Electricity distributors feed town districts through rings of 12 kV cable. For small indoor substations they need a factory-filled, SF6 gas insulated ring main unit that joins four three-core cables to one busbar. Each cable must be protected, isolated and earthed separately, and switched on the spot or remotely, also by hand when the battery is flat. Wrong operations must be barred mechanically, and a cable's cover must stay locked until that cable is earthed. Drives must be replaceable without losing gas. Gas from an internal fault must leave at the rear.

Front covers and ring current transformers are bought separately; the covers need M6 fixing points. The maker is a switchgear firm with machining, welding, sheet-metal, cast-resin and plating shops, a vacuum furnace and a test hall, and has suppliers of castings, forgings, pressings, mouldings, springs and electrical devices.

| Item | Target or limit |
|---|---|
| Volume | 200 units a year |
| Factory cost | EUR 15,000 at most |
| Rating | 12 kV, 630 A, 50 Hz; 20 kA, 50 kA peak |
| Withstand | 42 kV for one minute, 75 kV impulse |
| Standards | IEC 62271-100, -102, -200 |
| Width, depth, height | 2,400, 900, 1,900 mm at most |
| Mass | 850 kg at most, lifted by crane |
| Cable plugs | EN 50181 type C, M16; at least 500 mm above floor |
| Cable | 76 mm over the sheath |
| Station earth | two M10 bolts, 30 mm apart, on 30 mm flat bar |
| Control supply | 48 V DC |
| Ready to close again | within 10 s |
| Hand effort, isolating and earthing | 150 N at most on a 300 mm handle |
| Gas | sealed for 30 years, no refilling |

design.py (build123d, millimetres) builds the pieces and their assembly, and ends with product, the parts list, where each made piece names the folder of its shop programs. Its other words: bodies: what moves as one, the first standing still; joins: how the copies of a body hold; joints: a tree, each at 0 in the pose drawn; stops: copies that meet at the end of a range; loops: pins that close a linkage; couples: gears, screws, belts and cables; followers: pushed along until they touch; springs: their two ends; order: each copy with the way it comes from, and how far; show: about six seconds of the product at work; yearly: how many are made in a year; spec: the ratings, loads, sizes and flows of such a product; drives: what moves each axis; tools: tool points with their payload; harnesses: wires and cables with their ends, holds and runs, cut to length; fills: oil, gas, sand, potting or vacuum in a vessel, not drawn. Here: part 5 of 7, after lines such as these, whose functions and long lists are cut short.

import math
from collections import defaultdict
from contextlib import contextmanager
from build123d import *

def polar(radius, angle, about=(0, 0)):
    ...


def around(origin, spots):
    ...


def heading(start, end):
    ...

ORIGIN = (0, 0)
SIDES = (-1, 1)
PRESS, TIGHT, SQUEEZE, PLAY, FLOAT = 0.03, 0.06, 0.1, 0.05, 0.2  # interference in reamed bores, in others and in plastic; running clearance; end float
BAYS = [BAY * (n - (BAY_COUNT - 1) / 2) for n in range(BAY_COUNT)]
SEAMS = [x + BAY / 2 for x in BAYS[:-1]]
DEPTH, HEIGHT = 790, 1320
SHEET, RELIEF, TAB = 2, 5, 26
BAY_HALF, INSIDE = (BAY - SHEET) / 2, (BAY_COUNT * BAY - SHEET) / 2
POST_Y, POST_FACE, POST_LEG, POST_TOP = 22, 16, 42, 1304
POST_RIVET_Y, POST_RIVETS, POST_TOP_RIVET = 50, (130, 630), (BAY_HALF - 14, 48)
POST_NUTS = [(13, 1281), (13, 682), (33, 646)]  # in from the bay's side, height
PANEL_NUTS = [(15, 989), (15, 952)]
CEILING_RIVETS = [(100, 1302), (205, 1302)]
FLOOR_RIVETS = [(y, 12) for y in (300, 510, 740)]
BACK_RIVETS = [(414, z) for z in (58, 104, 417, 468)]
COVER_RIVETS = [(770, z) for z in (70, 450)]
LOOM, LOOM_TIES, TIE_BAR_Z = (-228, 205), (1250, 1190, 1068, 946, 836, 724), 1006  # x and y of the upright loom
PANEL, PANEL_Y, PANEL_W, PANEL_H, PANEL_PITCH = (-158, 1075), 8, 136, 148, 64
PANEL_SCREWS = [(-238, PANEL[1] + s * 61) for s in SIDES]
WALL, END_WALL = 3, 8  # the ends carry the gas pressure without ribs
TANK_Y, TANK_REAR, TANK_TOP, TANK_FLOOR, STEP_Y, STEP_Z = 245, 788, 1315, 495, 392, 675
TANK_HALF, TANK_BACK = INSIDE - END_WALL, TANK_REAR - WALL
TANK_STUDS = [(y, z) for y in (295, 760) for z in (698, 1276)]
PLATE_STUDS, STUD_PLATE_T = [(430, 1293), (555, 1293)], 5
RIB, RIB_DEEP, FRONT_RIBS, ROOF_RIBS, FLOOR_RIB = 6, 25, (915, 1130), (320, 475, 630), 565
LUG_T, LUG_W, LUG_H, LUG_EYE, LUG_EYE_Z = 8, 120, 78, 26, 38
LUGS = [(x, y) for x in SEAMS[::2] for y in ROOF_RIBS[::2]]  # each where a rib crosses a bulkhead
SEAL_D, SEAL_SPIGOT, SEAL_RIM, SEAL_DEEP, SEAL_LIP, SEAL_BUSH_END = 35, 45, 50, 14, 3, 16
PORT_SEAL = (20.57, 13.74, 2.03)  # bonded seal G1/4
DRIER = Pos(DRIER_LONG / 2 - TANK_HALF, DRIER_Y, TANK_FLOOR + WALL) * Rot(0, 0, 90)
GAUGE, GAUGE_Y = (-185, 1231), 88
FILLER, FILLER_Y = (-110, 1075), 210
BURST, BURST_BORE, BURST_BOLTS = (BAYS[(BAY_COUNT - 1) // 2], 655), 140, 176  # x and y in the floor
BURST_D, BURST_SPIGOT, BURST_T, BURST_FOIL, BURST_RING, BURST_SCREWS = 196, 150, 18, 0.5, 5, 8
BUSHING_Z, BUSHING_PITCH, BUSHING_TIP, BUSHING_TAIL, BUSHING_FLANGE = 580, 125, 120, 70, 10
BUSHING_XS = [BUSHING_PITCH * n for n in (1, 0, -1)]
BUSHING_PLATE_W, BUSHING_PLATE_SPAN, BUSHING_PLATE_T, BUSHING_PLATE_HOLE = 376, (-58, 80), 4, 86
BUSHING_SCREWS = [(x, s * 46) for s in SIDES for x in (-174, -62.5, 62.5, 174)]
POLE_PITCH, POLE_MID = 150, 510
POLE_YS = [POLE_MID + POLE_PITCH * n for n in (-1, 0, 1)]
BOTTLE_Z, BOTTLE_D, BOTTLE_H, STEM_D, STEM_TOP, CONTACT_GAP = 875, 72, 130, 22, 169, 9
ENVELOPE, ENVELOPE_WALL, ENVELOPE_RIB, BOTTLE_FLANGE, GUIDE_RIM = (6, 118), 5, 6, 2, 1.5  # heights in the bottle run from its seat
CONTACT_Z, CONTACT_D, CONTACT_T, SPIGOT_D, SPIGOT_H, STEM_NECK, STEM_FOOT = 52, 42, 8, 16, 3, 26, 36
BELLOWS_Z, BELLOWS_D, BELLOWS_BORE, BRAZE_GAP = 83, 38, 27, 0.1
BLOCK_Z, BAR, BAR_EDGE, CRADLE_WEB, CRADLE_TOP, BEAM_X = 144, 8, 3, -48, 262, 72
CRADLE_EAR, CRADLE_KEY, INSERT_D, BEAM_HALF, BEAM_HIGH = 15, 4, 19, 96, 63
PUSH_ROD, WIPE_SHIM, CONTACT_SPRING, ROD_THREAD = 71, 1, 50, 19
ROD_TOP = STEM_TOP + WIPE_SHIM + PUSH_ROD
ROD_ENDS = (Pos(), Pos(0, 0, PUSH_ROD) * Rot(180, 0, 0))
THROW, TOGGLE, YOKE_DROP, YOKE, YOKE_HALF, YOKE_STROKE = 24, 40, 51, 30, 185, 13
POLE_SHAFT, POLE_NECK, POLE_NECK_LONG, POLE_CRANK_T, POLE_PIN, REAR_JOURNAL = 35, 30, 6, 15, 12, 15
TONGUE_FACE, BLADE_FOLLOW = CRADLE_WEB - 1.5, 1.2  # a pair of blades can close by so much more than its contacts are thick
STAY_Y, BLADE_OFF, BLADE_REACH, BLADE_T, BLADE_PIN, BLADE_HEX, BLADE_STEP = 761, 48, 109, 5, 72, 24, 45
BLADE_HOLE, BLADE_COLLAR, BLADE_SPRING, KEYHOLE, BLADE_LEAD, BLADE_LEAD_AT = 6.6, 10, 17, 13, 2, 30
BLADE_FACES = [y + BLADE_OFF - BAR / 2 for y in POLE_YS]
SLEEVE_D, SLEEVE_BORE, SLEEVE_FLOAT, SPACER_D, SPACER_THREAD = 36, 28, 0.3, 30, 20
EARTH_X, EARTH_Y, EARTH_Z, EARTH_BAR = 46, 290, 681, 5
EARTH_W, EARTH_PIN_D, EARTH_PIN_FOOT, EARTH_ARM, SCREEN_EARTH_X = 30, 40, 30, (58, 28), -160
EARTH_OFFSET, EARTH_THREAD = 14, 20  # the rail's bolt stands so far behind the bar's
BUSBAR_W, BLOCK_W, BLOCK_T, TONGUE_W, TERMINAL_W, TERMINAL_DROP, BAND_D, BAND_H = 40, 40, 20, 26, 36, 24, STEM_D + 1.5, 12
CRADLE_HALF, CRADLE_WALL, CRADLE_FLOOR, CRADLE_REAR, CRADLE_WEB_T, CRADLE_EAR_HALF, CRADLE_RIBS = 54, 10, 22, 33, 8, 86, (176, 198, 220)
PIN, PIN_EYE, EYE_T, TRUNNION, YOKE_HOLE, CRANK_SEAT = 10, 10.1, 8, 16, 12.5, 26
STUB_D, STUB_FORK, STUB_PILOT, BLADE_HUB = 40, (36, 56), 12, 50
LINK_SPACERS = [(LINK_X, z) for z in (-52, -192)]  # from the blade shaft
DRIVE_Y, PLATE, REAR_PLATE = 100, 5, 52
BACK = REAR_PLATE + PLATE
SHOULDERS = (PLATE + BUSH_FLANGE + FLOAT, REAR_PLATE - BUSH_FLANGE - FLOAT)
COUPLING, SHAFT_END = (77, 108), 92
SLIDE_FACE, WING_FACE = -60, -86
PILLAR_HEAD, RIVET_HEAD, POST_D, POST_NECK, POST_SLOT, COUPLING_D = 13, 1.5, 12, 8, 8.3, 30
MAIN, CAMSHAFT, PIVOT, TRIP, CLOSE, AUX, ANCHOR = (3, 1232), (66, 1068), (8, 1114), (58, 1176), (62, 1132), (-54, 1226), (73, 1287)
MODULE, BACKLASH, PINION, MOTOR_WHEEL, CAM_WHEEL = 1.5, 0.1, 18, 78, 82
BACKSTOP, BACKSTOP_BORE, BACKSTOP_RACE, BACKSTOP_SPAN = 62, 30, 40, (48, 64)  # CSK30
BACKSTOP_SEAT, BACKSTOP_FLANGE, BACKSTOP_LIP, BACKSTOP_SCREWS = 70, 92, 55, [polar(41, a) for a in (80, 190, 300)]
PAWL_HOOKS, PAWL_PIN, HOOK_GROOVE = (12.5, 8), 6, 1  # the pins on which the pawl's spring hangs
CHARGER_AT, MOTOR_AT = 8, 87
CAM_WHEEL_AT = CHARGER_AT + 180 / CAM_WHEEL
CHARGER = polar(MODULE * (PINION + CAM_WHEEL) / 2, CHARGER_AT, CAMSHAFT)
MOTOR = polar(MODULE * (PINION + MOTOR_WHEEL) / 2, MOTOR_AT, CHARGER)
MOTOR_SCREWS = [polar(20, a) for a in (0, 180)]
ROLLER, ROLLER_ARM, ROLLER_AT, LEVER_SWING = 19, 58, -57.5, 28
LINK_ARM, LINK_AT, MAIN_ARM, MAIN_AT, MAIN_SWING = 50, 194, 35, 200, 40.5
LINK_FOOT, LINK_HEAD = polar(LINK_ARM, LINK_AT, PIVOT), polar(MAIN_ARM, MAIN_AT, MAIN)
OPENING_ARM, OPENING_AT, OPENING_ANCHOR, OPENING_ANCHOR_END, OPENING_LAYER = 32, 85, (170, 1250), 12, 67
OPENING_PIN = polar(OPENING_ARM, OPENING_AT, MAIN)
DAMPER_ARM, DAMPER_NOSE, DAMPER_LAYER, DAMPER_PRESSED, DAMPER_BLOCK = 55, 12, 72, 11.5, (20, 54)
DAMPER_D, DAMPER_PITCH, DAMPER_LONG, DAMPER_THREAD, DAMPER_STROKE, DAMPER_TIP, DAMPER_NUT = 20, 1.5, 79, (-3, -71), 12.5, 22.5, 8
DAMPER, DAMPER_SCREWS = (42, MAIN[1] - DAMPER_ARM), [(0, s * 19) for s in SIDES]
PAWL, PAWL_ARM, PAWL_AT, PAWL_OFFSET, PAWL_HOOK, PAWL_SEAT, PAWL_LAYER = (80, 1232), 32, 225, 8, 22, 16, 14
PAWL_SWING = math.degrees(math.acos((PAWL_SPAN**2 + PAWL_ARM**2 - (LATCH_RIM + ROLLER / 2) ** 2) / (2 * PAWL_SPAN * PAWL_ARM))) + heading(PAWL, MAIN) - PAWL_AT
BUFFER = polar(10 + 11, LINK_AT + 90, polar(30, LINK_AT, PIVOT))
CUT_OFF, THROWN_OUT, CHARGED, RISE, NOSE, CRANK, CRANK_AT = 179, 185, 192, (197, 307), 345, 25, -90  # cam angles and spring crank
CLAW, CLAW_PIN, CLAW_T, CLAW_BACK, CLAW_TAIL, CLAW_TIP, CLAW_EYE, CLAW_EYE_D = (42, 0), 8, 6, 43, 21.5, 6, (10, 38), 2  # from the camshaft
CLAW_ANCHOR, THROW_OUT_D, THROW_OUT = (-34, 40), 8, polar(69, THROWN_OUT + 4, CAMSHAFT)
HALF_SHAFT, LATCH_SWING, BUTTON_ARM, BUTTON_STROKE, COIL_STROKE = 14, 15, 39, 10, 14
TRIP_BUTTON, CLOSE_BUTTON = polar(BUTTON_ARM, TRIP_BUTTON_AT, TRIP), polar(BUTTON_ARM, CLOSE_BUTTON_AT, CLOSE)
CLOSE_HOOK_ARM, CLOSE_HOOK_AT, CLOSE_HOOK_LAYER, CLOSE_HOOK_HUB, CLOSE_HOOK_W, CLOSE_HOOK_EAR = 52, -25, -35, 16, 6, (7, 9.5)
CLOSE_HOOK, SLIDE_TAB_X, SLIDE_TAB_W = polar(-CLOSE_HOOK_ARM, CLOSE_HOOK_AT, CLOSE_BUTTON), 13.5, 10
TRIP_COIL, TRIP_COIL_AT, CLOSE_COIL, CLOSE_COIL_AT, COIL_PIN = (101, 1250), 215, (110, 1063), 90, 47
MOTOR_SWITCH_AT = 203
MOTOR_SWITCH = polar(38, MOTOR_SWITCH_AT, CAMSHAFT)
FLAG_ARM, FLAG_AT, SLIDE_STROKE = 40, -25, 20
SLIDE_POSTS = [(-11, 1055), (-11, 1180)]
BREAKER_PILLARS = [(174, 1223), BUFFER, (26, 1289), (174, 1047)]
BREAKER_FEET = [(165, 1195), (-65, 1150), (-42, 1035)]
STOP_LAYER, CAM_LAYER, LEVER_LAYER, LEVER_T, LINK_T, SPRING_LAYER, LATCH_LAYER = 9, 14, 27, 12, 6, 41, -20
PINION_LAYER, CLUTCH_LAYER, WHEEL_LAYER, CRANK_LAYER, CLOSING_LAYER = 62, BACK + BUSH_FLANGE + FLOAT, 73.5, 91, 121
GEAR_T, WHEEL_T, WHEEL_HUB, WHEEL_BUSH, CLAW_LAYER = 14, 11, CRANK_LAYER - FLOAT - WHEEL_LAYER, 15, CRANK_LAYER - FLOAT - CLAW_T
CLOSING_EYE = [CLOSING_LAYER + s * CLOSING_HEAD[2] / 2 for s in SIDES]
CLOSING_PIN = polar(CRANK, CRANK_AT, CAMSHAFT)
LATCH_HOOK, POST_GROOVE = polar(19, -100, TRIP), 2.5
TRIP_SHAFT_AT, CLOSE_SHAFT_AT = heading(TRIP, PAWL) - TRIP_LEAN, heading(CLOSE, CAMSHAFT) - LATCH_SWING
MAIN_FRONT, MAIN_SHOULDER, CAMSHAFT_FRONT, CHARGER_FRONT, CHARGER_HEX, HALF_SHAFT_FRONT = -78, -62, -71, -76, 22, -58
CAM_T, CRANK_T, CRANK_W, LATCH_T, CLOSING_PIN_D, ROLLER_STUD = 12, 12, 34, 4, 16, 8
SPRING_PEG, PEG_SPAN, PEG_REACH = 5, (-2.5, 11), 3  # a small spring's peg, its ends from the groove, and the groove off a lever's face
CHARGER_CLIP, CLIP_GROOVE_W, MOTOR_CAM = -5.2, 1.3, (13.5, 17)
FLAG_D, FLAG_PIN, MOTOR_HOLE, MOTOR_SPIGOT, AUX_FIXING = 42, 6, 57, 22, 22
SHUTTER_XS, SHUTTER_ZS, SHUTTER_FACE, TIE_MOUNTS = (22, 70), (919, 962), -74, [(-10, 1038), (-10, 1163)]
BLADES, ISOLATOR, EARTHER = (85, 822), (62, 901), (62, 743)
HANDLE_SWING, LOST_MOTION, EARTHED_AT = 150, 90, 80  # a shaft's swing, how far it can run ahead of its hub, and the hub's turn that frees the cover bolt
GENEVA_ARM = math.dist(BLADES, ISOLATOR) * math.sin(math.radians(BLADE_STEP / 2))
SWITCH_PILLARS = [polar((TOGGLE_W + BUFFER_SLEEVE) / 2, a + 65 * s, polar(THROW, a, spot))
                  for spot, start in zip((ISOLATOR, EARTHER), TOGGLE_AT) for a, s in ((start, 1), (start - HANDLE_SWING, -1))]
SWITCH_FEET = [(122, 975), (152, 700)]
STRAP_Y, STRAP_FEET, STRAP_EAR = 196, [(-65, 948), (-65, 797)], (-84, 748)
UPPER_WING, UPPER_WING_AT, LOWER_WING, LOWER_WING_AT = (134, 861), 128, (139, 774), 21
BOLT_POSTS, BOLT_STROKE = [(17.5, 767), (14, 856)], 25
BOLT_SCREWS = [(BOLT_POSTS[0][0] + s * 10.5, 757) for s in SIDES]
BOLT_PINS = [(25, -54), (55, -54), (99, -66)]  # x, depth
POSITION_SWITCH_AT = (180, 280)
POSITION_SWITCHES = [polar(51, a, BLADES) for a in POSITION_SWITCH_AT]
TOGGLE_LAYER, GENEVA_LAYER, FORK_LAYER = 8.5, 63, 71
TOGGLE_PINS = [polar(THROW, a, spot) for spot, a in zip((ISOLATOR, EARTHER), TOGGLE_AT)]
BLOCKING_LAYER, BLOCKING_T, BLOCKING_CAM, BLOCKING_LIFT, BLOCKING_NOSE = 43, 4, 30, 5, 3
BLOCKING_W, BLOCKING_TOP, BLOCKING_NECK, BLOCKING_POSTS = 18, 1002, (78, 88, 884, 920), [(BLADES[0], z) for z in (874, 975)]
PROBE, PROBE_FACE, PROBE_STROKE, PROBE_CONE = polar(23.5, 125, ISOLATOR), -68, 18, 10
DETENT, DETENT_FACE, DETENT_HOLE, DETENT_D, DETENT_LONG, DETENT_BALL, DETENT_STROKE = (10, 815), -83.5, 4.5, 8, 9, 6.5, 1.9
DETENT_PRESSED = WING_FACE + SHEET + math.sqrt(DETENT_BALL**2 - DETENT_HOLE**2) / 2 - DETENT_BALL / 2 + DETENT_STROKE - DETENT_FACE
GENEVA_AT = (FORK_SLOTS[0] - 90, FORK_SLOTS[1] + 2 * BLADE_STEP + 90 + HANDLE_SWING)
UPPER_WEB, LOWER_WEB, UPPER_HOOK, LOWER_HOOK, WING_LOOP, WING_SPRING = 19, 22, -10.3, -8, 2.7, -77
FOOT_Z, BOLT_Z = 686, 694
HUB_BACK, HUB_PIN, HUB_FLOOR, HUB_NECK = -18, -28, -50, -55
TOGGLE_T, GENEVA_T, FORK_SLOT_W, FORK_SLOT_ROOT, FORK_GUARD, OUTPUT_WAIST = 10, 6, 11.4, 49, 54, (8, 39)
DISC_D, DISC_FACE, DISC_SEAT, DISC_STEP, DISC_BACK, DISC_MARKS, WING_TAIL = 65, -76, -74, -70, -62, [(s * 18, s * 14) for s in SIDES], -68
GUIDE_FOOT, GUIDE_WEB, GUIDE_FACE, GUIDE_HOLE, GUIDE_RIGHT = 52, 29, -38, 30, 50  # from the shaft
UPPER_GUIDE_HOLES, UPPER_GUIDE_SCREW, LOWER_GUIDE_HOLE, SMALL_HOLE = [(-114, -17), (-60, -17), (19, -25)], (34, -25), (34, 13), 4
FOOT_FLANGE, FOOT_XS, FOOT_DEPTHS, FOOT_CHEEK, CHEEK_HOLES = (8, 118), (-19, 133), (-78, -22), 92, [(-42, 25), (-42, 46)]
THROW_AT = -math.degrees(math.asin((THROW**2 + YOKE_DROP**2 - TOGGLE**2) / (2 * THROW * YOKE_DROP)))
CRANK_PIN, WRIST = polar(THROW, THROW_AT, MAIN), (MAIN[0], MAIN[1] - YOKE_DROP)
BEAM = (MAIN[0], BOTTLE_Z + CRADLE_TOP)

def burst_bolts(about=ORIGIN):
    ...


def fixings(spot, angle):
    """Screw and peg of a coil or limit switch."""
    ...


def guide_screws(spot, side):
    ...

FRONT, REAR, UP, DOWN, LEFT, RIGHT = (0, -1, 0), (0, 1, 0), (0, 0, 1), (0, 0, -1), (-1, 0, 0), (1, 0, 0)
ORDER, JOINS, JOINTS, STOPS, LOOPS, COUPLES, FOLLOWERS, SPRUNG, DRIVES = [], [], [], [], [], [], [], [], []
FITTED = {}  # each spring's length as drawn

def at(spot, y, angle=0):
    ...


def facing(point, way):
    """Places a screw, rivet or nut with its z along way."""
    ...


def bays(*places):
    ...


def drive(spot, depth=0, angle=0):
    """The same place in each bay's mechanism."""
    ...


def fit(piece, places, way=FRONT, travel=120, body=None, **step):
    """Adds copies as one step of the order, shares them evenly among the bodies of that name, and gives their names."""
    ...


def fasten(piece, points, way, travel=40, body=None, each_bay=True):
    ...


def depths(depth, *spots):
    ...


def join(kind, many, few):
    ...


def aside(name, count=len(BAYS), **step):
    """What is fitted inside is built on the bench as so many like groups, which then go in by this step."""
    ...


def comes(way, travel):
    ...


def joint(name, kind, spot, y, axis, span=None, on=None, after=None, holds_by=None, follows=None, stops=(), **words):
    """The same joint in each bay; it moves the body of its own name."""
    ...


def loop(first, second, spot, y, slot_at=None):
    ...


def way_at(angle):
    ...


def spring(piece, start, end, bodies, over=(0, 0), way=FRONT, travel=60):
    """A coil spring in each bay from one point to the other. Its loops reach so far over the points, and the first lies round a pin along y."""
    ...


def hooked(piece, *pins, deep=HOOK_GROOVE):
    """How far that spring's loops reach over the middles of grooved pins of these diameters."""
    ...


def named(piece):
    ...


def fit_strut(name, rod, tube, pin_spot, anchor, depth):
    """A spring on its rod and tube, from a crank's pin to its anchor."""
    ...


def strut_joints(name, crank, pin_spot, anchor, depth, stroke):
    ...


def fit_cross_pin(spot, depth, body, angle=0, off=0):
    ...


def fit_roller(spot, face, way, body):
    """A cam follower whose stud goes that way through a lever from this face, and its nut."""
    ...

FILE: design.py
def fit_tank_shell():
    inner = TANK_Y + WALL
    shell = fit("Tank front", [Pos()], UP)
    ribs = [Pos(0, inner, z) for z in FRONT_RIBS] + [Pos(0, FLOOR_RIB, TANK_FLOOR + WALL) * Rot(90, 0, 0)]
    join("weld", fit("Bulkhead", [Pos(x - WALL / 2, 0, 0) for x in SEAMS], REAR, 560), shell)
    join("weld", fit("Tank rib", ribs, RIGHT, 2 * INSIDE), shell)
    join("weld", fit("Bushing seat", bays(Pos(0, STEP_Y, BUSHING_Z))), shell)
    join("weld", fit("Seal housing", bays(at(MAIN, TANK_Y), at(BLADES, TANK_Y))), shell)
    join("weld", fit("Long boss", bays(*[at(spot, DRIVE_Y + BACK) for spot in BREAKER_FEET + SWITCH_FEET])), shell)
    join("weld", fit("Short boss", bays(*[at(spot, STRAP_Y + PLATE) for spot in STRAP_FEET])), shell)
    join("weld", fit("Tie bar", [Pos(0, TANK_Y, TIE_BAR_Z)]), shell)
    join("weld", fit("Loom bar", bays(Pos(LOOM[0], 0, 0))), shell)
    join("weld", fit("Gauge port", bays(at(GAUGE, TANK_Y))[:1]), shell)
    join("weld", fit("Filling port", bays(at(FILLER, TANK_Y))[:1]), shell)
    join("weld", fit("Burst flange", [Pos(*BURST, TANK_FLOOR)], DOWN), shell)
    join("solder", fit("Earth pin", bays(Pos(EARTH_X, EARTH_Y + EARTH_OFFSET / 2, EARTH_Z)), UP), shell)  # silver brazed
    join("weld", fit("Cross beam", bays(at(BEAM, 0)), REAR), shell)
    join("weld", fit("Tank end", [Pos(TANK_HALF, 0, 0)], RIGHT), shell)
    join("weld", fit("Desiccant basket", [DRIER], UP), shell)  # spot welds


def fit_seals_and_bushings():
    housings = named("Seal housing")
    join("press", fit("Shaft seal", bays(at(MAIN, TANK_Y - SEAL_DEEP), at(BLADES, TANK_Y - SEAL_DEEP)), REAR), housings)
    join("press", fit("Seal bush", bays(at(MAIN, TANK_Y), at(BLADES, TANK_Y)), REAR), housings)
    places = bays(*[Pos(x, STEP_Y, BUSHING_Z) for x in BUSHING_XS])
    with aside("bushing", len(places), **comes(FRONT, 250)):
        rods = fit("Bushing conductor", places)
        screens = fit("Bushing screen", places, None)
        bodies = fit("Bushing", places, in_place="poured")
        fit("O-ring", [place * facing((0, -1.35, 0), REAR) for place in places], REAR)
    join("overmould", bodies, rods)
    join("overmould", bodies, screens)
    face = STEP_Y - BUSHING_FLANGE - BUSHING_PLATE_T
    fit("Bushing plate", bays(Pos(0, face, BUSHING_Z)), path=[[0, -40, 0], [0, 0, -13], [0, -120, 0]])
    fasten("Cap screw M8x16", [(x, face, BUSHING_Z + z) for x, z in BUSHING_SCREWS], FRONT)
    seat = TANK_FLOOR - BURST_T
    fit("Burst O-ring", [Pos(*BURST, seat + 1.35)], DOWN)
    fit("Burst disc", [Pos(*BURST, seat)], DOWN)
    fit("Burst ring", [Pos(*BURST, seat - BURST_FOIL - BURST_RING)], DOWN)
    fasten("Cap screw M8x16", [(*spot, seat - BURST_FOIL - BURST_RING) for spot in burst_bolts(BURST)], DOWN, each_bay=False)


def poles(z=0, y=0):
    return bays(*[Pos(MAIN[0], middle + y, BOTTLE_Z + z) for middle in POLE_YS])


def fit_interrupters():
    """Cleaned, stacked in a jig, baked out and brazed shut in the vacuum furnace."""
    with aside("interrupter", len(poles()), **comes(UP, 200)):
        fixed = fit("Fixed stem", poles(), UP)
        envelopes = join("braze", fit("Envelope", poles(), UP), fixed)
        join("braze", fit("Vapour shield", poles(), UP), envelopes)
        join("braze", fit("Fixed contact", poles(CONTACT_Z), UP), fixed)
        with aside("moving end", len(poles()), **comes(UP, 100)):
            stems = fit("Moving stem", poles(), UP, body="stem")
            join("braze", fit("Moving contact", poles(CONTACT_Z + CONTACT_GAP), DOWN, body="stem"), stems)
            bellows = fit("Bellows", poles(BELLOWS_Z), UP)
            flanges = join("braze", fit("Guide flange", poles(), UP), bellows)
        join("braze", flanges, envelopes)
    for n, (low, high) in enumerate(zip(poles(BELLOWS_Z), poles(ENVELOPE[1]))):
        SPRUNG.append({"copy": bellows[n], "from": [f"stem {n + 1}", list(low.position)], "to": ["frame", list(high.position)]})


def fit_poles():
    link_ys, link_at = (POLE_MID - YOKE_HALF - EYE_T - 0.3, POLE_MID + YOKE_HALF + 0.3), heading(CRANK_PIN, WRIST)
    with aside("pole", len(poles()), path=[[0, 0, -8], [0, 560, 0]]):
        fit_interrupters()
        with aside("contact block", len(poles()), **comes(UP, 60)):
            blocks = fit("Contact block", poles(BLOCK_Z), UP)
            join("snap", fit("Contact band", poles(BLOCK_Z - BAND_H / 2), UP, 30), blocks)
        fit("Pole terminal", poles(), DOWN, 60)
        with aside("cradle", len(poles()), **comes(FRONT, 120)):
            cradles = join("glue", fit("Pole housing", poles()), blocks)
            join("glue", fit("Pole insert", poles(-CRADLE_FLOOR), DOWN, 30), cradles)
        fasten("Bolt M10x40", [(MAIN[0], y, BOTTLE_Z - CRADLE_FLOOR) for y in POLE_YS], DOWN, 50)
        fit("Wipe shim", poles(STEM_TOP), UP, body="stem")
        with aside("push rod", len(poles()), **comes(UP, 120)):
            inserts = fit("Rod insert", [place * end for place in poles(STEM_TOP + WIPE_SHIM) for end in ROD_ENDS], UP, body="stem")
            rods = fit("Push rod", poles(STEM_TOP + WIPE_SHIM), body="stem", in_place="poured")
    fasten("Bolt M8x25", [(MAIN[0] + s * BEAM_X, y, BEAM[1] - CRADLE_EAR) for y in POLE_YS for s in SIDES], DOWN)
    FITTED["Contact spring"] = CONTACT_SPRING
    springs = fit("Contact spring", poles(ROD_TOP), path=[[0, 0, 30], [0, 560, 0]])
    with aside("yoke", path=[[0, 8, 0], [0, 0, 10], [0, 560, 0]]):
        yokes = fit("Yoke", bays(at(WRIST, POLE_MID)), body="yoke")
        fit("Toggle link", bays(at(CRANK_PIN, link_ys[0], link_at)), body="toggle")
    screws = fit("Rod screw", poles(ROD_TOP + CONTACT_SPRING + YOKE), body="stem", path=[[0, 0, 98], [36, 0, 0], [0, 0, -25], [0, 560, 0]])
    for end, studs in enumerate((named("Moving stem"), screws)):
        join("overmould", rods, inserts[end::2])
        join("glue", studs, inserts[end::2])  # threadlocker
    with aside("pole shaft", **comes(REAR, 600)):
        shafts = fit("Pole shaft", bays(at(MAIN, TANK_Y)), body="main shaft")
        cranks = [join("weld", fit("Pole crank", bays(at(MAIN, POLE_MID + s * (YOKE_HALF - POLE_CRANK_T / 2) - POLE_CRANK_T / 2, THROW_AT)), (0, s, 0), 160, "main shaft"), shafts) for s in SIDES]
    fit("Toggle link", bays(at(CRANK_PIN, link_ys[1], link_at)), REAR, body="toggle")
    for s, crank in zip(SIDES, cranks):
        places = bays(facing((CRANK_PIN[0], POLE_MID + s * YOKE_HALF, CRANK_PIN[1]), (0, s, 0)))
        pins = join("press", fit("Pole pin", places, body="main shaft", path=[[0, 35 * s, 0], [60, 0, 0], [0, 560, 0]]), crank)
        seat = Plane((CRANK_PIN[0], POLE_MID + s * (YOKE_HALF - POLE_CRANK_T - PLAY), CRANK_PIN[1]), way_at(THROW_AT + 90 * s), (0, -s, 0))
        join("snap", fit("Small circlip", bays(Location(seat)), body="main shaft", path=[[0, -4 * s, 0], [60, 0, 0], [0, 560, 0]]), pins)
    joint("toggle", "hinge", CRANK_PIN, link_ys[0] + 4, REAR, on="main shaft")
    loop("toggle", "yoke", WRIST, link_ys[0] + 4)
    joint("yoke", "slide", WRIST, POLE_MID, DOWN, [0, YOKE_STROKE])
    for n, place in enumerate(poles(ROD_TOP)):
        own, bay, foot = f"stem {n + 1}", n // len(POLE_YS), place.position
        JOINTS.append({"name": own, "type": "slide", "on": "frame", "moves": own, "at": [foot.X, foot.Y, BOTTLE_Z + BOTTLE_H], "axis": DOWN, "range": [0, CONTACT_GAP]})
        FOLLOWERS.append({"joint": own, "between": [screws[n], yokes[bay]], "toward": 1})
        SPRUNG.append({"copy": springs[n], "from": [own, list(foot)], "to": [f"yoke {bay + 1}", [foot.X, foot.Y, foot.Z + CONTACT_SPRING]]})
    bar_points = [(MAIN[0], y + TONGUE_FACE - BAR, BOTTLE_Z + BLOCK_Z) for y in POLE_YS]
    fit("Busbar", [Pos(point) for point in bar_points], LEFT, 1850)
    fit("Bolt M10x30", bays(*[facing(point, FRONT) for point in bar_points]), path=[[0, -32, 0], [-105, 0, 0], [0, 0, 60], [0, 560, 0]])


def fit_disconnectors():
    fit("Earth rail", bays(Pos(EARTH_X, EARTH_Y, EARTH_Z)), path=[[0, 0, 25], [0, 560, 0]])
    fasten("Bolt M10x25", [(EARTH_X, EARTH_Y + EARTH_OFFSET, EARTH_Z + BAR)], UP)
    fit("Blade stub", bays(at(BLADES, TANK_Y)), REAR, 600, "blades")
    pinch = polar(BLADE_PIN, 180, BLADES)
    FITTED["Blade spring"] = BLADE_SPRING
    for phase, (name, y) in enumerate(zip(("Front", "Middle", "Rear"), BLADE_FACES)):
        with aside(f"{name.lower()} blades", path=[[54, 0, 0], [0, 60, 0]]):
            fit(f"{name} link", bays(at(BLADES, y)))
            rear = fit("Blade", bays(at(BLADES, y + BAR, 180)), REAR, 100, "blades")
            with aside(f"{name.lower()} sprung blade", **comes(FRONT, 60)):
                join("stake", fit("Blade pin", bays(at(pinch, y)), body="blades"), rear)
                fit("Blade spring", bays(facing((pinch[0], y - BLADE_T, pinch[1]), FRONT)), REAR, 50, "blades")
                fit("Sprung blade", bays(at(BLADES, y - BLADE_T, 180)), body="blades", path=[[-KEYHOLE, 0, 0], [0, 30, 0]])
        fasten("Bolt M12x30", [(BUSHING_XS[phase], STEP_Y + BUSHING_TAIL + BAR, BUSHING_Z)], REAR)
    spacers, backs = around(BLADES, LINK_SPACERS), [y + BAR + BLADE_T for y in BLADE_FACES]
    fit("Phase spacer", bays(*[at(spot, BLADE_FACES[1] + BAR) for spot in spacers]), path=[[-50, 0, 0], [0, 560, 0]])
    for y, way in ((BLADE_FACES[1], FRONT), (BLADE_FACES[2] + BAR, REAR)):
        fasten("Bolt M8x25", [(x, y, z) for x, z in spacers], way)
    for name, ys in (("Front", [TANK_Y + STUB_FORK[1]]), ("Middle", backs[:2]), ("Rear", backs[2:])):
        fit(f"{name} sleeve", bays(*[at(BLADES, y + SLEEVE_FLOAT) for y in ys]), body="blades", path=[[45, 0, 55], [0, 560, 0]])
    fit("Blade shaft", bays(at(BLADES, TANK_Y)), REAR, 560, "blades")


def close_tank():
    """Roof and back go on once the poles are set, which are reached from above and behind until then."""
    with aside("stay", **comes(REAR, 60)):
        stays = fit("Stay", bays(Pos(0, STAY_Y, 0)))
        join("press", fasten("Bush", [(x, STAY_Y, z) for x, z in (MAIN, BLADES)], FRONT), stays)
    join("weld", named("Cross beam"), stays)
    join("weld", stays, named("Tank front"))
    with aside("tank roof", 1, **comes(UP, 100)):
        roof = fit("Tank roof", [Pos(0, TANK_Y, TANK_TOP - WALL)], UP)
        join("weld", fit("Tank rib", [Pos(0, y, TANK_TOP - WALL) * Rot(-90, 0, 0) for y in ROOF_RIBS], DOWN), roof)
        join("weld", fit("Lifting lug", [Pos(x, y - LUG_T / 2, TANK_TOP) for x, y in LUGS], UP), roof)
    join("weld", named("Tank front") + named("Tank end") + named("Bulkhead") + stays, roof)
    shell = named("Tank front") + roof
    back = fit("Tank back", [Pos(0, TANK_BACK, TANK_FLOOR)], REAR)
    join("weld", shell + named("Tank end") + named("Bulkhead") + stays, back)  # bulkheads and stays are laser welded through the sheet
    place, filler = bays(at(GAUGE, GAUGE_Y - PORT_SEAL[2]), at(FILLER, FILLER_Y - PORT_SEAL[2]))[:2]
    fit("Bonded seal", [place, filler])
    gauge = fit("Gauge", [place])
    join("glue", fit("Gauge dial", [place * Pos(0, -31, 0)], None), gauge)
    fit("Filling valve", [filler])
    fit("Desiccant", [DRIER], LEFT, 200)  # fresh from its foil; the tank is welded shut and pumped down within the hour
    join("weld", shell + back, fit("Tank end", [Pos(-INSIDE, 0, 0)], LEFT))
    for s, end in zip((1, -1), named("Tank end")):
        join("weld", fasten("Weld stud", [(s * INSIDE, *spot) for spot in TANK_STUDS + PLATE_STUDS], (s, 0, 0), each_bay=False), [end])
    fit("Earth bar", [Pos(0, EARTH_Y, EARTH_Z - EARTH_PIN_FOOT)], DOWN, path=[[0, 0, -5], [0, -120, 0]])
    fasten("Bolt M10x25", [(EARTH_X, EARTH_Y, EARTH_Z - EARTH_PIN_FOOT - EARTH_BAR)], DOWN)


def fit_end_walls():
    for s, wall in zip(SIDES, ("Left wall", "Right wall")):
        way, face = (s, 0, 0), s * (INSIDE + SHEET)
        fit(wall, [Pos(s * INSIDE, 0, 0)], way)
        fasten("Rivet", [(face, *spot) for spot in FLOOR_RIVETS + BACK_RIVETS + COVER_RIVETS], way, each_bay=False)
        fit("Stud plate", [Pos(face + STUD_PLATE_T / 2 * (s - 1), *PLATE_STUDS[0])], way)
        fasten("Nut M8", [(face, *spot) for spot in TANK_STUDS] + [(face + STUD_PLATE_T * s, *spot) for spot in PLATE_STUDS], way, each_bay=False)


def fit_limit_switch(name, spot, angle, pressed=0):
    fit("Limit switch", drive(spot, 0, angle))
    plungers = fit("Limit plunger", drive(polar(pressed, angle, spot), 0, angle), None, body=name)
    fasten("Screw M4x12", depths(PLATE, fixings(spot, angle + 90)[0]), REAR)
    return plungers


def fit_disconnector_drives():
    shafts = {"isolating shaft": (ISOLATOR, 0), "earthing shaft": (EARTHER, 180)}
    switches = list(zip(("closed switch", "earthed switch"), POSITION_SWITCHES, POSITION_SWITCH_AT, (3, 0)))
    eye, strut_at = TOGGLE_LAYER + 14.3, heading(*TOGGLE_PINS)
    with aside("strap", **comes(FRONT, 200)):
        strap = fit("Side strap", bays(at(STRAP_EAR, STRAP_Y)))
        join("stake", fit("Strap pillar", drive(STRAP_EAR, BACK)), strap)
    fasten("Cap screw M8x16", [(x, STRAP_Y, z) for x, z in STRAP_FEET], FRONT)
    fit("Coupling", drive(BLADES, COUPLING[0] + FLOAT), body="blades")
    with aside("disconnector drive", **comes(FRONT, 250)):
        rear = fit("Switch rear plate", drive(BLADES, REAR_PLATE))
        bar_posts = join("stake", fit("Bar post", bays(*[at(spot, DRIVE_Y + REAR_PLATE) for spot in BLOCKING_POSTS])), rear)
        bar = fit("Blocking bar", drive(ORIGIN, BLOCKING_LAYER), body="blocking bar")
        handles, cranks, pins, hubs = {}, {}, {}, {}
        for name, (spot, angle) in shafts.items():
            handles[name] = fit(name.capitalize(), drive(spot, 0, angle), body=name)
        with aside("toggle", **comes(FRONT, 150)):
            fit_strut("toggle", "Spring rod", "Spring tube", *TOGGLE_PINS, eye)
            for (name, (spot, angle)), pin_spot in zip(shafts.items(), TOGGLE_PINS):
                cranks[name] = join("press", fit("Toggle crank", drive(spot, TOGGLE_LAYER, angle), body=name), handles[name])
                join("press", fasten("Crank pin", depths(TOGGLE_LAYER + TOGGLE_T, pin_spot), REAR, body=name), cranks[name])
            output = fit("Output shaft", drive(BLADES), RIGHT, body="blades")
            notches = join("press", fit("Blocking cam", drive(BLADES, BLOCKING_LAYER), REAR, body="blades"), output)
        pillars = join("stake", fit("Pillar", bays(*[at(spot, DRIVE_Y) for spot in SWITCH_PILLARS])), rear)
        cores = join("glue", fit("Switch buffer", bays(*[at(spot, DRIVE_Y + PLATE) for spot in SWITCH_PILLARS])), pillars)
        buffers = join("glue", fit("Buffer sleeve", bays(*[at(spot, DRIVE_Y + PLATE + 1) for spot in SWITCH_PILLARS])), cores)
        with aside("switch face", **comes(FRONT, 150)):
            front = fit("Switch front plate", drive(BLADES))
            plungers = [fit_limit_switch(*switch) for switch in switches]
            posts = join("stake", fit("Long post", bays(*[at(spot, DRIVE_Y) for spot in (UPPER_WING, LOWER_WING, *BOLT_POSTS)])), front)
            holder = join("stake", fit("Detent post", drive(DETENT)), front)
            join("press", fasten("Detent body", depths(DETENT_FACE, DETENT), FRONT), holder)
            ball = fit("Detent ball", bays(facing(*depths(DETENT_FACE + DETENT_PRESSED, DETENT), FRONT)), None, body="detent")
            probe = fit("Handle probe", drive(PROBE), REAR, body="handle probe")
        join("stake", pillars, front)
        for (name, (spot, _)), angle in zip(shafts.items(), GENEVA_AT):
            crank = join("press", fit("Geneva crank", drive(spot, GENEVA_LAYER, angle), REAR, body=name), handles[name])
            pins[name] = join("press", fasten("Geneva pin", depths(GENEVA_LAYER - 1, polar(GENEVA_ARM, angle, spot)), REAR, body=name), crank)
        fork = join("press", fit("Geneva fork", drive(BLADES, FORK_LAYER), REAR, body="blades"), output)
        cam = join("press", fit("Position cam", drive(BLADES, LATCH_LAYER), body="blades"), output)
        for (name, (spot, _)), piece in zip(shafts.items(), ("Handle hub", "Earthing hub")):
            hubs[name] = fit(piece, drive(spot), body=name.replace("shaft", "hub")), join("press", fit_cross_pin(spot, HUB_PIN, name), handles[name])
        fit("Upper guide", drive(ISOLATOR))
        fasten("Screw M6x10", depths(-SHEET, *guide_screws(ISOLATOR, 1)), FRONT)
        fasten("Tapping screw", depths(GUIDE_FACE - SHEET, *around(ISOLATOR, [UPPER_GUIDE_SCREW])), FRONT)
        spring("Probe spring", *depths(GUIDE_FACE - SHEET, PROBE), *depths(PROBE_FACE + SHEET, PROBE), (None, "handle probe"))
        join("stake", probe, fit("Probe pad", drive(PROBE, PROBE_FACE), body="handle probe"))
        fit("Foot bracket", drive((0, FOOT_Z)))
        fasten("Tapping screw", [(FOOT_XS[0], DRIVE_Y + depth, FOOT_Z + z) for depth, z in CHEEK_HOLES], LEFT)
        fit("Lower guide", drive(EARTHER, -SHEET))
        fasten("Screw M6x10", depths(-2 * SHEET, *guide_screws(EARTHER, -1)), FRONT)
        bolt = fit("Cover bolt", drive(ORIGIN), body="cover bolt")
        join("stake", fit("Cover pin", bays(*[Pos(x, DRIVE_Y + depth, BOLT_Z) for x, depth in BOLT_PINS]), DOWN, body="cover bolt"), bolt)
        fasten("Tapping screw", depths(WING_FACE, *BOLT_SCREWS), FRONT, body="cover bolt")
        upper = fit("Upper wing", drive(UPPER_WING, 0, UPPER_WING_AT), body="upper wing")
        lower = fit("Lower wing", drive(LOWER_WING, 0, LOWER_WING_AT), body="lower wing")
        hooks = [polar(web - SHEET / 2, angle + 90, polar(hook, angle, spot))
                 for spot, angle, web, hook in ((UPPER_WING, UPPER_WING_AT, UPPER_WEB, UPPER_HOOK), (LOWER_WING, LOWER_WING_AT, LOWER_WEB, LOWER_HOOK))]
        disc = fit("Position disc", drive(BLADES), body="blades")
        fasten("Screw M4x10", depths(DISC_FACE, BLADES), FRONT, body="blades")
        spring("Wing spring", *depths(WING_SPRING, *hooks), ("upper wing", "lower wing"), (WING_LOOP - 0.4, WING_LOOP - 0.4))
    for n, (name, (spot, _)) in enumerate(shafts.items()):
        joint(name, "hinge", spot, DRIVE_Y, REAR, [0, HANDLE_SWING], after={"isolating shaft": HANDLE_SWING} if n else {"earthing shaft": 0},
              stops=[(0, cranks[name], buffers[2 * n::4]), (HANDLE_SWING, cranks[name], buffers[2 * n + 1::4])])
        joint(name.replace("shaft", "hub"), "hinge", spot, DRIVE_Y + HUB_PIN, REAR, [-LOST_MOTION, 0], on=name, stops=[(value, *hubs[name]) for value in (-LOST_MOTION, 0)])
    joint("blades", "hinge", BLADES, DRIVE_Y, FRONT, [0, 2 * BLADE_STEP], follows=[fork, *pins.values()], pushed=True)
    joint("toggle rod", "hinge", TOGGLE_PINS[0], DRIVE_Y + eye, REAR, on="isolating shaft")
    joint("toggle tube", "slide", polar(80, strut_at, TOGGLE_PINS[0]), DRIVE_Y + eye, way_at(strut_at), [-26, 1], on="toggle rod")
    loop("toggle tube", "earthing shaft", TOGGLE_PINS[1], DRIVE_Y + eye)
    joint("upper wing", "hinge", UPPER_WING, DRIVE_Y + WING_FACE + 1, FRONT, [0, 13], follows=[upper, disc], toward=1)
    joint("lower wing", "hinge", LOWER_WING, DRIVE_Y + WING_FACE + 1, FRONT, [0, 17], follows=[lower, disc], toward=-1)
    joint("cover bolt", "slide", BOLT_POSTS[0], DRIVE_Y + WING_FACE + 1, UP, [0, BOLT_STROKE], after={**dict.fromkeys(shafts, HANDLE_SWING), "earthing hub": EARTHED_AT - HANDLE_SWING},
          holds_by=[ball, bolt], stops=[(value, bolt, posts[2::4]) for value in (0, BOLT_STROKE)])
    joint("detent", "slide", DETENT, DRIVE_Y + DETENT_FACE + 2, REAR, [-DETENT_PRESSED, DETENT_STROKE - DETENT_PRESSED], follows=[ball, bolt], toward=-1)
    joint("handle probe", "slide", PROBE, DRIVE_Y + 2, REAR, [0, PROBE_STROKE], stops=[(0, probe, front), (PROBE_STROKE, probe, rear)])
    joint("blocking bar", "slide", BLOCKING_POSTS[0], DRIVE_Y + BLOCKING_LAYER + 2, UP, [0, BLOCKING_LIFT], follows=[bar, notches, probe], toward=-1,
          stops=[(value, bar, bar_posts[::2]) for value in (0, BLOCKING_LIFT)])
    for (name, spot, angle, pressed), plunger in zip(switches, plungers):
        joint(name, "slide", spot, DRIVE_Y - 17, way_at(angle), [-pressed, 4 - pressed], follows=[plunger, cam], toward=-1)

def fit_breaker_linkage():
    """What lies between the two plates."""
    rear = fit("Breaker rear plate", drive(CAMSHAFT, REAR_PLATE))
    join("press", fasten("Bush", depths(REAR_PLATE, MAIN), FRONT), rear)
    join("press", fasten("Bush", depths(BACK, CHARGER), REAR), rear)
    housing = fit("Backstop housing", drive(CAMSHAFT), REAR)
    fasten("Screw M5x12", depths(BACKSTOP_SPAN[1], *around(CAMSHAFT, BACKSTOP_SCREWS)), REAR)
    join("press", fit("Backstop", drive(CAMSHAFT, BACKSTOP_SPAN[0])), housing)
    race = fit("Backstop race", drive(CAMSHAFT, BACKSTOP_SPAN[0]), None, body="camshaft")
    join("stake", fit("Throw-out pin", drive(THROW_OUT), REAR), rear)
    join("press", fit("Spring anchor", drive(ANCHOR), REAR), rear)
    join("press", fasten("Small bush", depths(REAR_PLATE, PIVOT), FRONT), rear)
    join("stake", fit("Opening anchor", drive(OPENING_ANCHOR), REAR), rear)
    fit("Damper block", drive(DAMPER, BACK), REAR)
    fasten("Cap screw M8x16", depths(REAR_PLATE, *around(DAMPER, DAMPER_SCREWS)), FRONT)
    pillars = join("stake", fit("Pillar", bays(*[at(spot, DRIVE_Y) for spot in BREAKER_PILLARS[1:]])), rear)
    join("stake", fit("Spring pillar", drive(BREAKER_PILLARS[0])), rear)
    join("glue", fit("Buffer", drive(BUFFER, LEVER_LAYER)), pillars[::3])
    fit("Motor", drive(MOTOR))
    fit("Motor shaft", drive(MOTOR, 0, MOTOR_AT + 180), None, body="motor")
    fasten("Screw M5x12", depths(BACK, *around(MOTOR, MOTOR_SCREWS)), REAR)
    shaft = fit("Main shaft", drive(MAIN), body="main shaft")
    with aside("drive lever", **comes(FRONT, 120)):
        pivot = fit("Lever pivot", drive(PIVOT), body="drive lever")
        arm = join("press", fit("Drive lever", drive(PIVOT, LEVER_LAYER), body="drive lever"), pivot)
        join("snap", fasten("Circlip", depths(LEVER_LAYER - 0.15, PIVOT), FRONT, body="drive lever"), pivot)
        fit_roller(polar(ROLLER_ARM, ROLLER_AT, PIVOT), LEVER_LAYER, REAR, "drive lever")
    main = join("press", fit("Main lever", drive(MAIN, LEVER_LAYER), body="main shaft"), shaft)
    hook = polar(PAWL_HOOK, 90 + PAWL_SWING, PAWL)
    spring("Pawl spring", *depths(SPRING_LAYER, BREAKER_PILLARS[0], hook), (None, "pawl"), hooked("Pawl spring", *PAWL_HOOKS), travel=140)
    with aside("pawl", **comes(FRONT, 150)):
        spindle = fit("Pawl shaft", drive(PAWL), body="pawl")
        pawl = join("press", fit("Pawl", drive(PAWL, PAWL_LAYER, PAWL_SWING), body="pawl"), spindle)
        roller = fit_roller(polar(PAWL_ARM, PAWL_AT + PAWL_SWING, PAWL), PAWL_LAYER + LEVER_T, FRONT, "pawl")
        join("press", fit("Pawl pin", drive(hook), REAR, body="pawl"), pawl)
        trip = fit("Half shaft", drive(TRIP, 0, TRIP_SHAFT_AT), way_at(TRIP_SHAFT_AT + 180), body="trip latch")
    fit("Lever spacer", drive(MAIN, SHOULDERS[0]), body="main shaft")
    link_at = heading(LINK_FOOT, LINK_HEAD)
    fit("Drive link", drive(LINK_FOOT, LEVER_LAYER - LINK_T - 0.25, link_at), body="drive link")
    join("press", fit("Link pin", drive(LINK_FOOT), body="drive lever"), arm)
    join("press", fit("Link pin", drive(LINK_HEAD), body="main shaft"), main)
    with aside("close latch", **comes(FRONT, 150)):
        close = fit("Half shaft", drive(CLOSE, 0, CLOSE_SHAFT_AT), body="close latch")
        join("press", fit("Blocking lever", drive(CLOSE, BLOCKING_LAYER), REAR, body="close latch"), close)
    camshaft = join("press", fit("Camshaft", drive(CAMSHAFT), body="camshaft"), race)
    join("press", fit("Closing cam", drive(CAMSHAFT, CAM_LAYER), body="camshaft"), camshaft)
    join("press", fit("Stop arm", drive(CAMSHAFT, STOP_LAYER), body="camshaft"), camshaft)
    joint("camshaft", "hinge", CAMSHAFT, DRIVE_Y, FRONT, after={"close coil": COIL_STROKE})  # charged by the cam wheel through the claw, fired by its spring
    joint("drive lever", "hinge", PIVOT, DRIVE_Y + LEVER_LAYER + 3, REAR)
    joint("drive link", "hinge", LINK_FOOT, DRIVE_Y + LEVER_LAYER - 3, REAR, on="drive lever")
    joint("main shaft", "hinge", MAIN, DRIVE_Y, REAR, [0, MAIN_SWING])
    loop("drive link", "main shaft", LINK_HEAD, DRIVE_Y + LEVER_LAYER - 3)
    joint("pawl", "hinge", PAWL, DRIVE_Y + PAWL_LAYER, REAR, [0, PAWL_SWING + 2], follows=[roller, main], toward=1)
    joint("trip latch", "hinge", TRIP, DRIVE_Y, FRONT, [-LATCH_SWING, 0], follows=[trip, pawl], toward=-1)
    return pillars


def fit_breaker_face(pillars):
    """The front plate and what stands on it."""
    coils = {"trip coil": (TRIP_COIL, TRIP_COIL_AT), "close coil": (CLOSE_COIL, CLOSE_COIL_AT)}
    with aside("breaker face", **comes(FRONT, 150)):
        front = fit("Breaker front plate", drive(CAMSHAFT))
        join("press", fasten("Bush", depths(PLATE, MAIN, CAMSHAFT, CHARGER), REAR), front)
        join("press", fasten("Small bush", depths(PLATE, PIVOT), REAR), front)
        join("stake", fit("Short post", bays(*[at(spot, DRIVE_Y) for spot in SLIDE_POSTS])), front)
        for name, (spot, angle) in coils.items():
            cases = fit("Coil", drive(spot, 0, angle))
            plungers = fit("Coil plunger", drive(spot, 0, angle), None, body=name)
            fasten("Screw M4x12", depths(PLATE, fixings(spot, angle)[0]), REAR)
            joint(name, "slide", spot, DRIVE_Y + LATCH_LAYER + 2, way_at(angle), [0, COIL_STROKE])
            DRIVES.extend({"joint": f"{name} {n + 1}", "by": list(pair), "rated": 40, "peak": 60, "speed": 700} for n, pair in enumerate(zip(cases, plungers)))
        cut_off = fit_limit_switch("motor switch", MOTOR_SWITCH, MOTOR_SWITCH_AT, 3)
        fit("Auxiliary switch", drive(AUX))
        rotor = fit("Auxiliary rotor", drive(AUX), None, body="auxiliary switch")
        fasten("Screw M4x12", depths(PLATE, polar(AUX_FIXING, 90, AUX)), REAR)
        join("press", fit("Auxiliary fork", drive(AUX, STOP_LAYER, heading(AUX, LINK_HEAD)), REAR, body="auxiliary switch"), rotor)
    join("stake", pillars, front)
    join("stake", named("Spring pillar"), front)
    half_shafts = named("Half shaft")
    trip = join("press", fit("Trip lever", drive(TRIP, LATCH_LAYER), body="trip latch"), half_shafts[:len(BAYS)])
    with aside("close lever", **comes(FRONT, 120)):
        close = join("press", fit("Close lever", drive(CLOSE, LATCH_LAYER), body="close latch"), half_shafts[len(BAYS):])
        join("stake", fit("Hook post", drive(CLOSE_HOOK, LATCH_LAYER), body="close latch"), close)
        hook = fit("Close hook", drive(CLOSE_HOOK, CLOSE_HOOK_LAYER), body="close hook")
    ear, = around(CLOSE_HOOK, [CLOSE_HOOK_EAR])
    for name, layer, spot, arm, body in (("Latch spring", LATCH_LAYER, LATCH_HOOK, trip, "trip latch"), ("Hook spring", CLOSE_HOOK_LAYER, ear, hook, "close hook")):
        join("press", fit("Spring peg", drive(spot, layer - PEG_REACH), body=body), arm)
        spring(name, *depths(layer - PEG_REACH, SLIDE_POSTS[1], spot), (None, body), hooked(name, POST_D, deep=POST_GROOVE) + hooked(name, SPRING_PEG))
    cam = join("press", fit("Motor cam", drive(CAMSHAFT, LATCH_LAYER), body="camshaft"), named("Camshaft"))
    for name, spot, piece, cap in (("trip button", TRIP_BUTTON, "Button", "Red cap"), ("close button", CLOSE_BUTTON, "Close button", "Green cap")):
        spring("Button spring", *depths(0, spot), *depths(LATCH_LAYER, spot), (None, name))
        buttons = fit(piece, drive(spot), body=name)
        posts = fit("Button post", drive(spot))
        caps = join("press", fit(cap, drive(spot), body=name), buttons)
        joint(name, "slide", spot, DRIVE_Y - 50, REAR, [0, BUTTON_STROKE], stops=[(0, buttons, posts), (BUTTON_STROKE, caps, posts)])
    fit("Interlock slide", drive(ORIGIN), body="interlock slide")
    join("glue", fit("Tie mount", bays(*[at(spot, DRIVE_Y + SLIDE_FACE) for spot in TIE_MOUNTS]), body="interlock slide"), named("Interlock slide"))
    crank, flag_pin = join("press", fit("Flag crank", drive(MAIN, MAIN_SHOULDER - LATCH_T), body="main shaft"), named("Main shaft")), polar(FLAG_ARM, FLAG_AT, MAIN)
    join("press", fasten("Flag pin", depths(-56, flag_pin), FRONT, body="main shaft"), crank)
    for name, spot, depth in (("main shaft", MAIN, MAIN_FRONT - SHEET), ("camshaft", CAMSHAFT, CAMSHAFT_FRONT - SHEET)):
        fit("Flag disc", drive(spot, depth), body=name)
        fasten("Screw M4x10", depths(depth, spot), FRONT, body=name)
    joint("close latch", "hinge", CLOSE, DRIVE_Y, FRONT, [0, LATCH_SWING + 2], follows=[close, plungers], toward=-1)  # the green button turns it by the hook
    joint("close hook", "hinge", CLOSE_HOOK, DRIVE_Y + CLOSE_HOOK_LAYER + 2, FRONT, [-52, 22], on="close latch", follows=[hook, named("Interlock slide"), buttons], toward=1)
    joint("motor switch", "slide", MOTOR_SWITCH, DRIVE_Y - 17, way_at(MOTOR_SWITCH_AT), [-3, 1], follows=[cut_off, cam], toward=-1)
    joint("auxiliary switch", "hinge", AUX, DRIVE_Y - 30, FRONT, [0, 53])
    loop("auxiliary switch", "main shaft", LINK_HEAD, DRIVE_Y + STOP_LAYER + 2, heading(AUX, LINK_HEAD))
    joint("interlock slide", "slide", SLIDE_POSTS[1], DRIVE_Y + SLIDE_FACE + 1, DOWN, [0, SLIDE_STROKE])
    loop("interlock slide", "main shaft", flag_pin, DRIVE_Y + SLIDE_FACE + 1, 0)


def fit_breaker_gears():
    """Motor to charging shaft, through a freewheel, and from there to the cam wheel."""
    pinions = join("press", fit("Motor pinion", drive(MOTOR, PINION_LAYER, MOTOR_AT + 180), REAR, body="motor"), named("Motor shaft"))
    with aside("charging shaft", **comes(REAR, 200)):
        shafts = fit("Charging shaft", drive(CHARGER, 0, CHARGER_AT + 180), body="charging shaft")
        clutch = join("press", fit("Freewheel", drive(CHARGER, CLUTCH_LAYER), travel=170, body="charging shaft"), shafts)
        first = join("press", fit("Motor wheel", drive(CHARGER, CLUTCH_LAYER, MOTOR_AT + 180 / MOTOR_WHEEL), travel=170, body="charging shaft"), clutch)
    join("snap", fasten("Circlip", depths(CHARGER_CLIP - PLAY, CHARGER), FRONT, 100, "charging shaft"), shafts)
    with aside("cam wheel", **comes(REAR, 60)):
        second = fit("Cam wheel", drive(CAMSHAFT, WHEEL_LAYER, CAM_WHEEL_AT), body="cam wheel")
        join("press", fit("Wheel bush", drive(CAMSHAFT, WHEEL_LAYER + (WHEEL_HUB - WHEEL_BUSH) / 2), body="cam wheel"), second)
    for n in range(len(BAYS)):
        COUPLES.append({"follows": f"charging shaft {n + 1}", "drive": f"cam wheel {n + 1}", "ratio": -CAM_WHEEL / PINION, "between": [shafts[n], second[n]]})
        COUPLES.append({"follows": f"motor {n + 1}", "drive": f"charging shaft {n + 1}", "ratio": -MOTOR_WHEEL / PINION, "between": [pinions[n], first[n]]})
        DRIVES.append({"joint": f"cam wheel {n + 1}", "by": [f"Motor-{n + 1}", f"Motor shaft-{n + 1}"], "rated": 44, "peak": 80, "speed": 33})
    joint("cam wheel", "hinge", CAMSHAFT, DRIVE_Y + WHEEL_LAYER + WHEEL_HUB / 2, FRONT)
    joint("charging shaft", "hinge", CHARGER, DRIVE_Y, FRONT)
    joint("motor", "hinge", MOTOR, DRIVE_Y + REAR_PLATE, FRONT)


def fit_spring_crank():
    """The cam wheel's face keeps the claw on its dowel."""
    pivot, eye, anchor = around(CAMSHAFT, (CLAW, CLAW_EYE, CLAW_ANCHOR))
    with aside("spring crank", **comes(REAR, 60)):
        crank = join("press", fit("Spring crank", drive(CAMSHAFT, CRANK_LAYER), body="camshaft"), named("Camshaft"))
        join("press", fit("Closing pin", drive(CLOSING_PIN), REAR, body="camshaft"), crank)
        join("press", fit_cross_pin(CLOSING_PIN, CRANK_LAYER + CRANK_T / 2, "camshaft", CRANK_AT, 1), crank)
        join("press", fasten("Claw dowel", depths(CLAW_LAYER + 16, pivot), FRONT, body="camshaft"), crank)
        join("press", fit("Spring peg", drive(anchor, CLAW_LAYER + CLAW_T / 2), body="camshaft"), crank)
        claw = fit("Drive claw", drive(CAMSHAFT, CLAW_LAYER), body="drive claw")
        spring("Claw spring", *depths(CLAW_LAYER + CLAW_T / 2, anchor, eye), ("camshaft", "drive claw"), (*hooked("Claw spring", SPRING_PEG), -0.2))
    join("press", fit_cross_pin(CAMSHAFT, CRANK_LAYER + CRANK_T / 2, "camshaft", CRANK_AT + 180, 1), crank)
    joint("drive claw", "hinge", pivot, DRIVE_Y + CLAW_LAYER + CLAW_T / 2, REAR, [0, 27], on="camshaft", follows=[claw, named("Cam wheel"), named("Throw-out pin")], toward=-1)


def fit_breaker_springs():
    """Damper, opening spring and closing spring, behind the rear plate; each strut is squeezed in a vice and slid onto its pins."""
    x, z = DAMPER
    nose = MAIN[0] + DAMPER_NOSE + DAMPER_TIP
    fit("Damper body", bays(facing(*depths(DAMPER_LAYER, (nose - DAMPER_PRESSED, z)), LEFT)), RIGHT, 45)
    rod = fit("Damper rod", bays(facing(*depths(DAMPER_LAYER, (nose, z)), LEFT)), None, body="damper")
    fasten("Damper nut", depths(DAMPER_LAYER, (x + DAMPER_BLOCK[0] / 2, z)), RIGHT, 60)
    crank = join("press", fit("Opening crank", drive(MAIN, OPENING_LAYER), REAR, body="main shaft"), named("Main shaft"))
    joint("damper", "slide", DAMPER, DRIVE_Y + DAMPER_LAYER, RIGHT, [-DAMPER_PRESSED, DAMPER_STROKE - DAMPER_PRESSED], follows=[rod, crank], toward=-1)
    opening, closing = (OPENING_PIN, OPENING_ANCHOR, COUPLING[0] + EYE_T / 2 + 0.3), (CLOSING_PIN, ANCHOR, CLOSING_LAYER)
    with aside("opening strut", **comes(REAR, 80)):
        fit_strut("opening", "Spring rod", "Spring tube", *opening)
    join("press", fasten("Crank pin", depths(COUPLING[0], OPENING_PIN), REAR, body="main shaft"), crank)
    with aside("closing strut", **comes(REAR, 60)):
        rods = fit_strut("closing", "Closing rod", "Closing tube", *closing)
        join("press", fasten("Bush", depths(CLOSING_EYE[0], CLOSING_PIN), FRONT, body="closing rod"), rods)
    for spot, body, piece in ((CLOSING_PIN, "camshaft", "Closing pin"), (ANCHOR, None, "Spring anchor")):
        join("snap", fasten("Circlip", depths(CLOSING_EYE[1] + FLOAT + PLAY, spot), REAR, body=body), named(piece))
    strut_joints("opening", "main shaft", *opening, OPENING_ARM * math.radians(MAIN_SWING))
    strut_joints("closing", "camshaft", *closing, 2 * CRANK)


def fit_breaker_drives():
    fit("Coupling", drive(MAIN, COUPLING[0] + FLOAT), body="main shaft")
    with aside("breaker drive", **comes(FRONT, 300)):
        fit_breaker_face(fit_breaker_linkage())
        fit_breaker_gears()
        fit_spring_crank()
        fit_breaker_springs()
    fasten("Cap screw M8x16", depths(REAR_PLATE, *BREAKER_FEET), FRONT, 160)


def rivet_through_seams(*spots):
    """Rivets through each partition with what lies on its two sides, and through the end walls."""
    fasten("Long rivet", [(x - 1.5 * SHEET, *spot) for x in SEAMS for spot in spots], LEFT, each_bay=False)
    rivet_ends(*spots)


def rivet_ends(*spots):
    for s in SIDES:
        fasten("Rivet", [(s * (INSIDE + SHEET), *spot) for spot in spots], (s, 0, 0), each_bay=False)


def fit_front_frame():
    for s, name in zip(SIDES, ("Left post", "Right post")):
        posts = fit(name, bays(Pos(s * BAY_HALF, POST_Y, 0)), path=[[0, 0, 80], [0, -120, 0]])
        spots = POST_NUTS + PANEL_NUTS * (s < 0)
        join("crimp", fasten("Rivet nut", [(s * (BAY_HALF - u), POST_Y, z) for u, z in spots], FRONT), posts)
    rivet_through_seams(*[(POST_RIVET_Y, z) for z in POST_RIVETS])
    fit("Ceiling", [Pos(0, 0, HEIGHT)], UP)
    rivet_ends(*CEILING_RIVETS)
    bracket = fit("Indicator bracket", bays(at(PANEL, PANEL_Y)))
    fasten("Tapping screw", [(x, POST_Y - SHEET, z) for x, z in PANEL_SCREWS], FRONT)
    upper, lower = [at((PANEL[0], PANEL[1] + s * PANEL_PITCH / 2), PANEL_Y) for s in (1, -1)]
    join("snap", fit("Fault indicator", bays(upper)), bracket)
    join("snap", fit("Voltage indicator", bays(lower)), bracket)
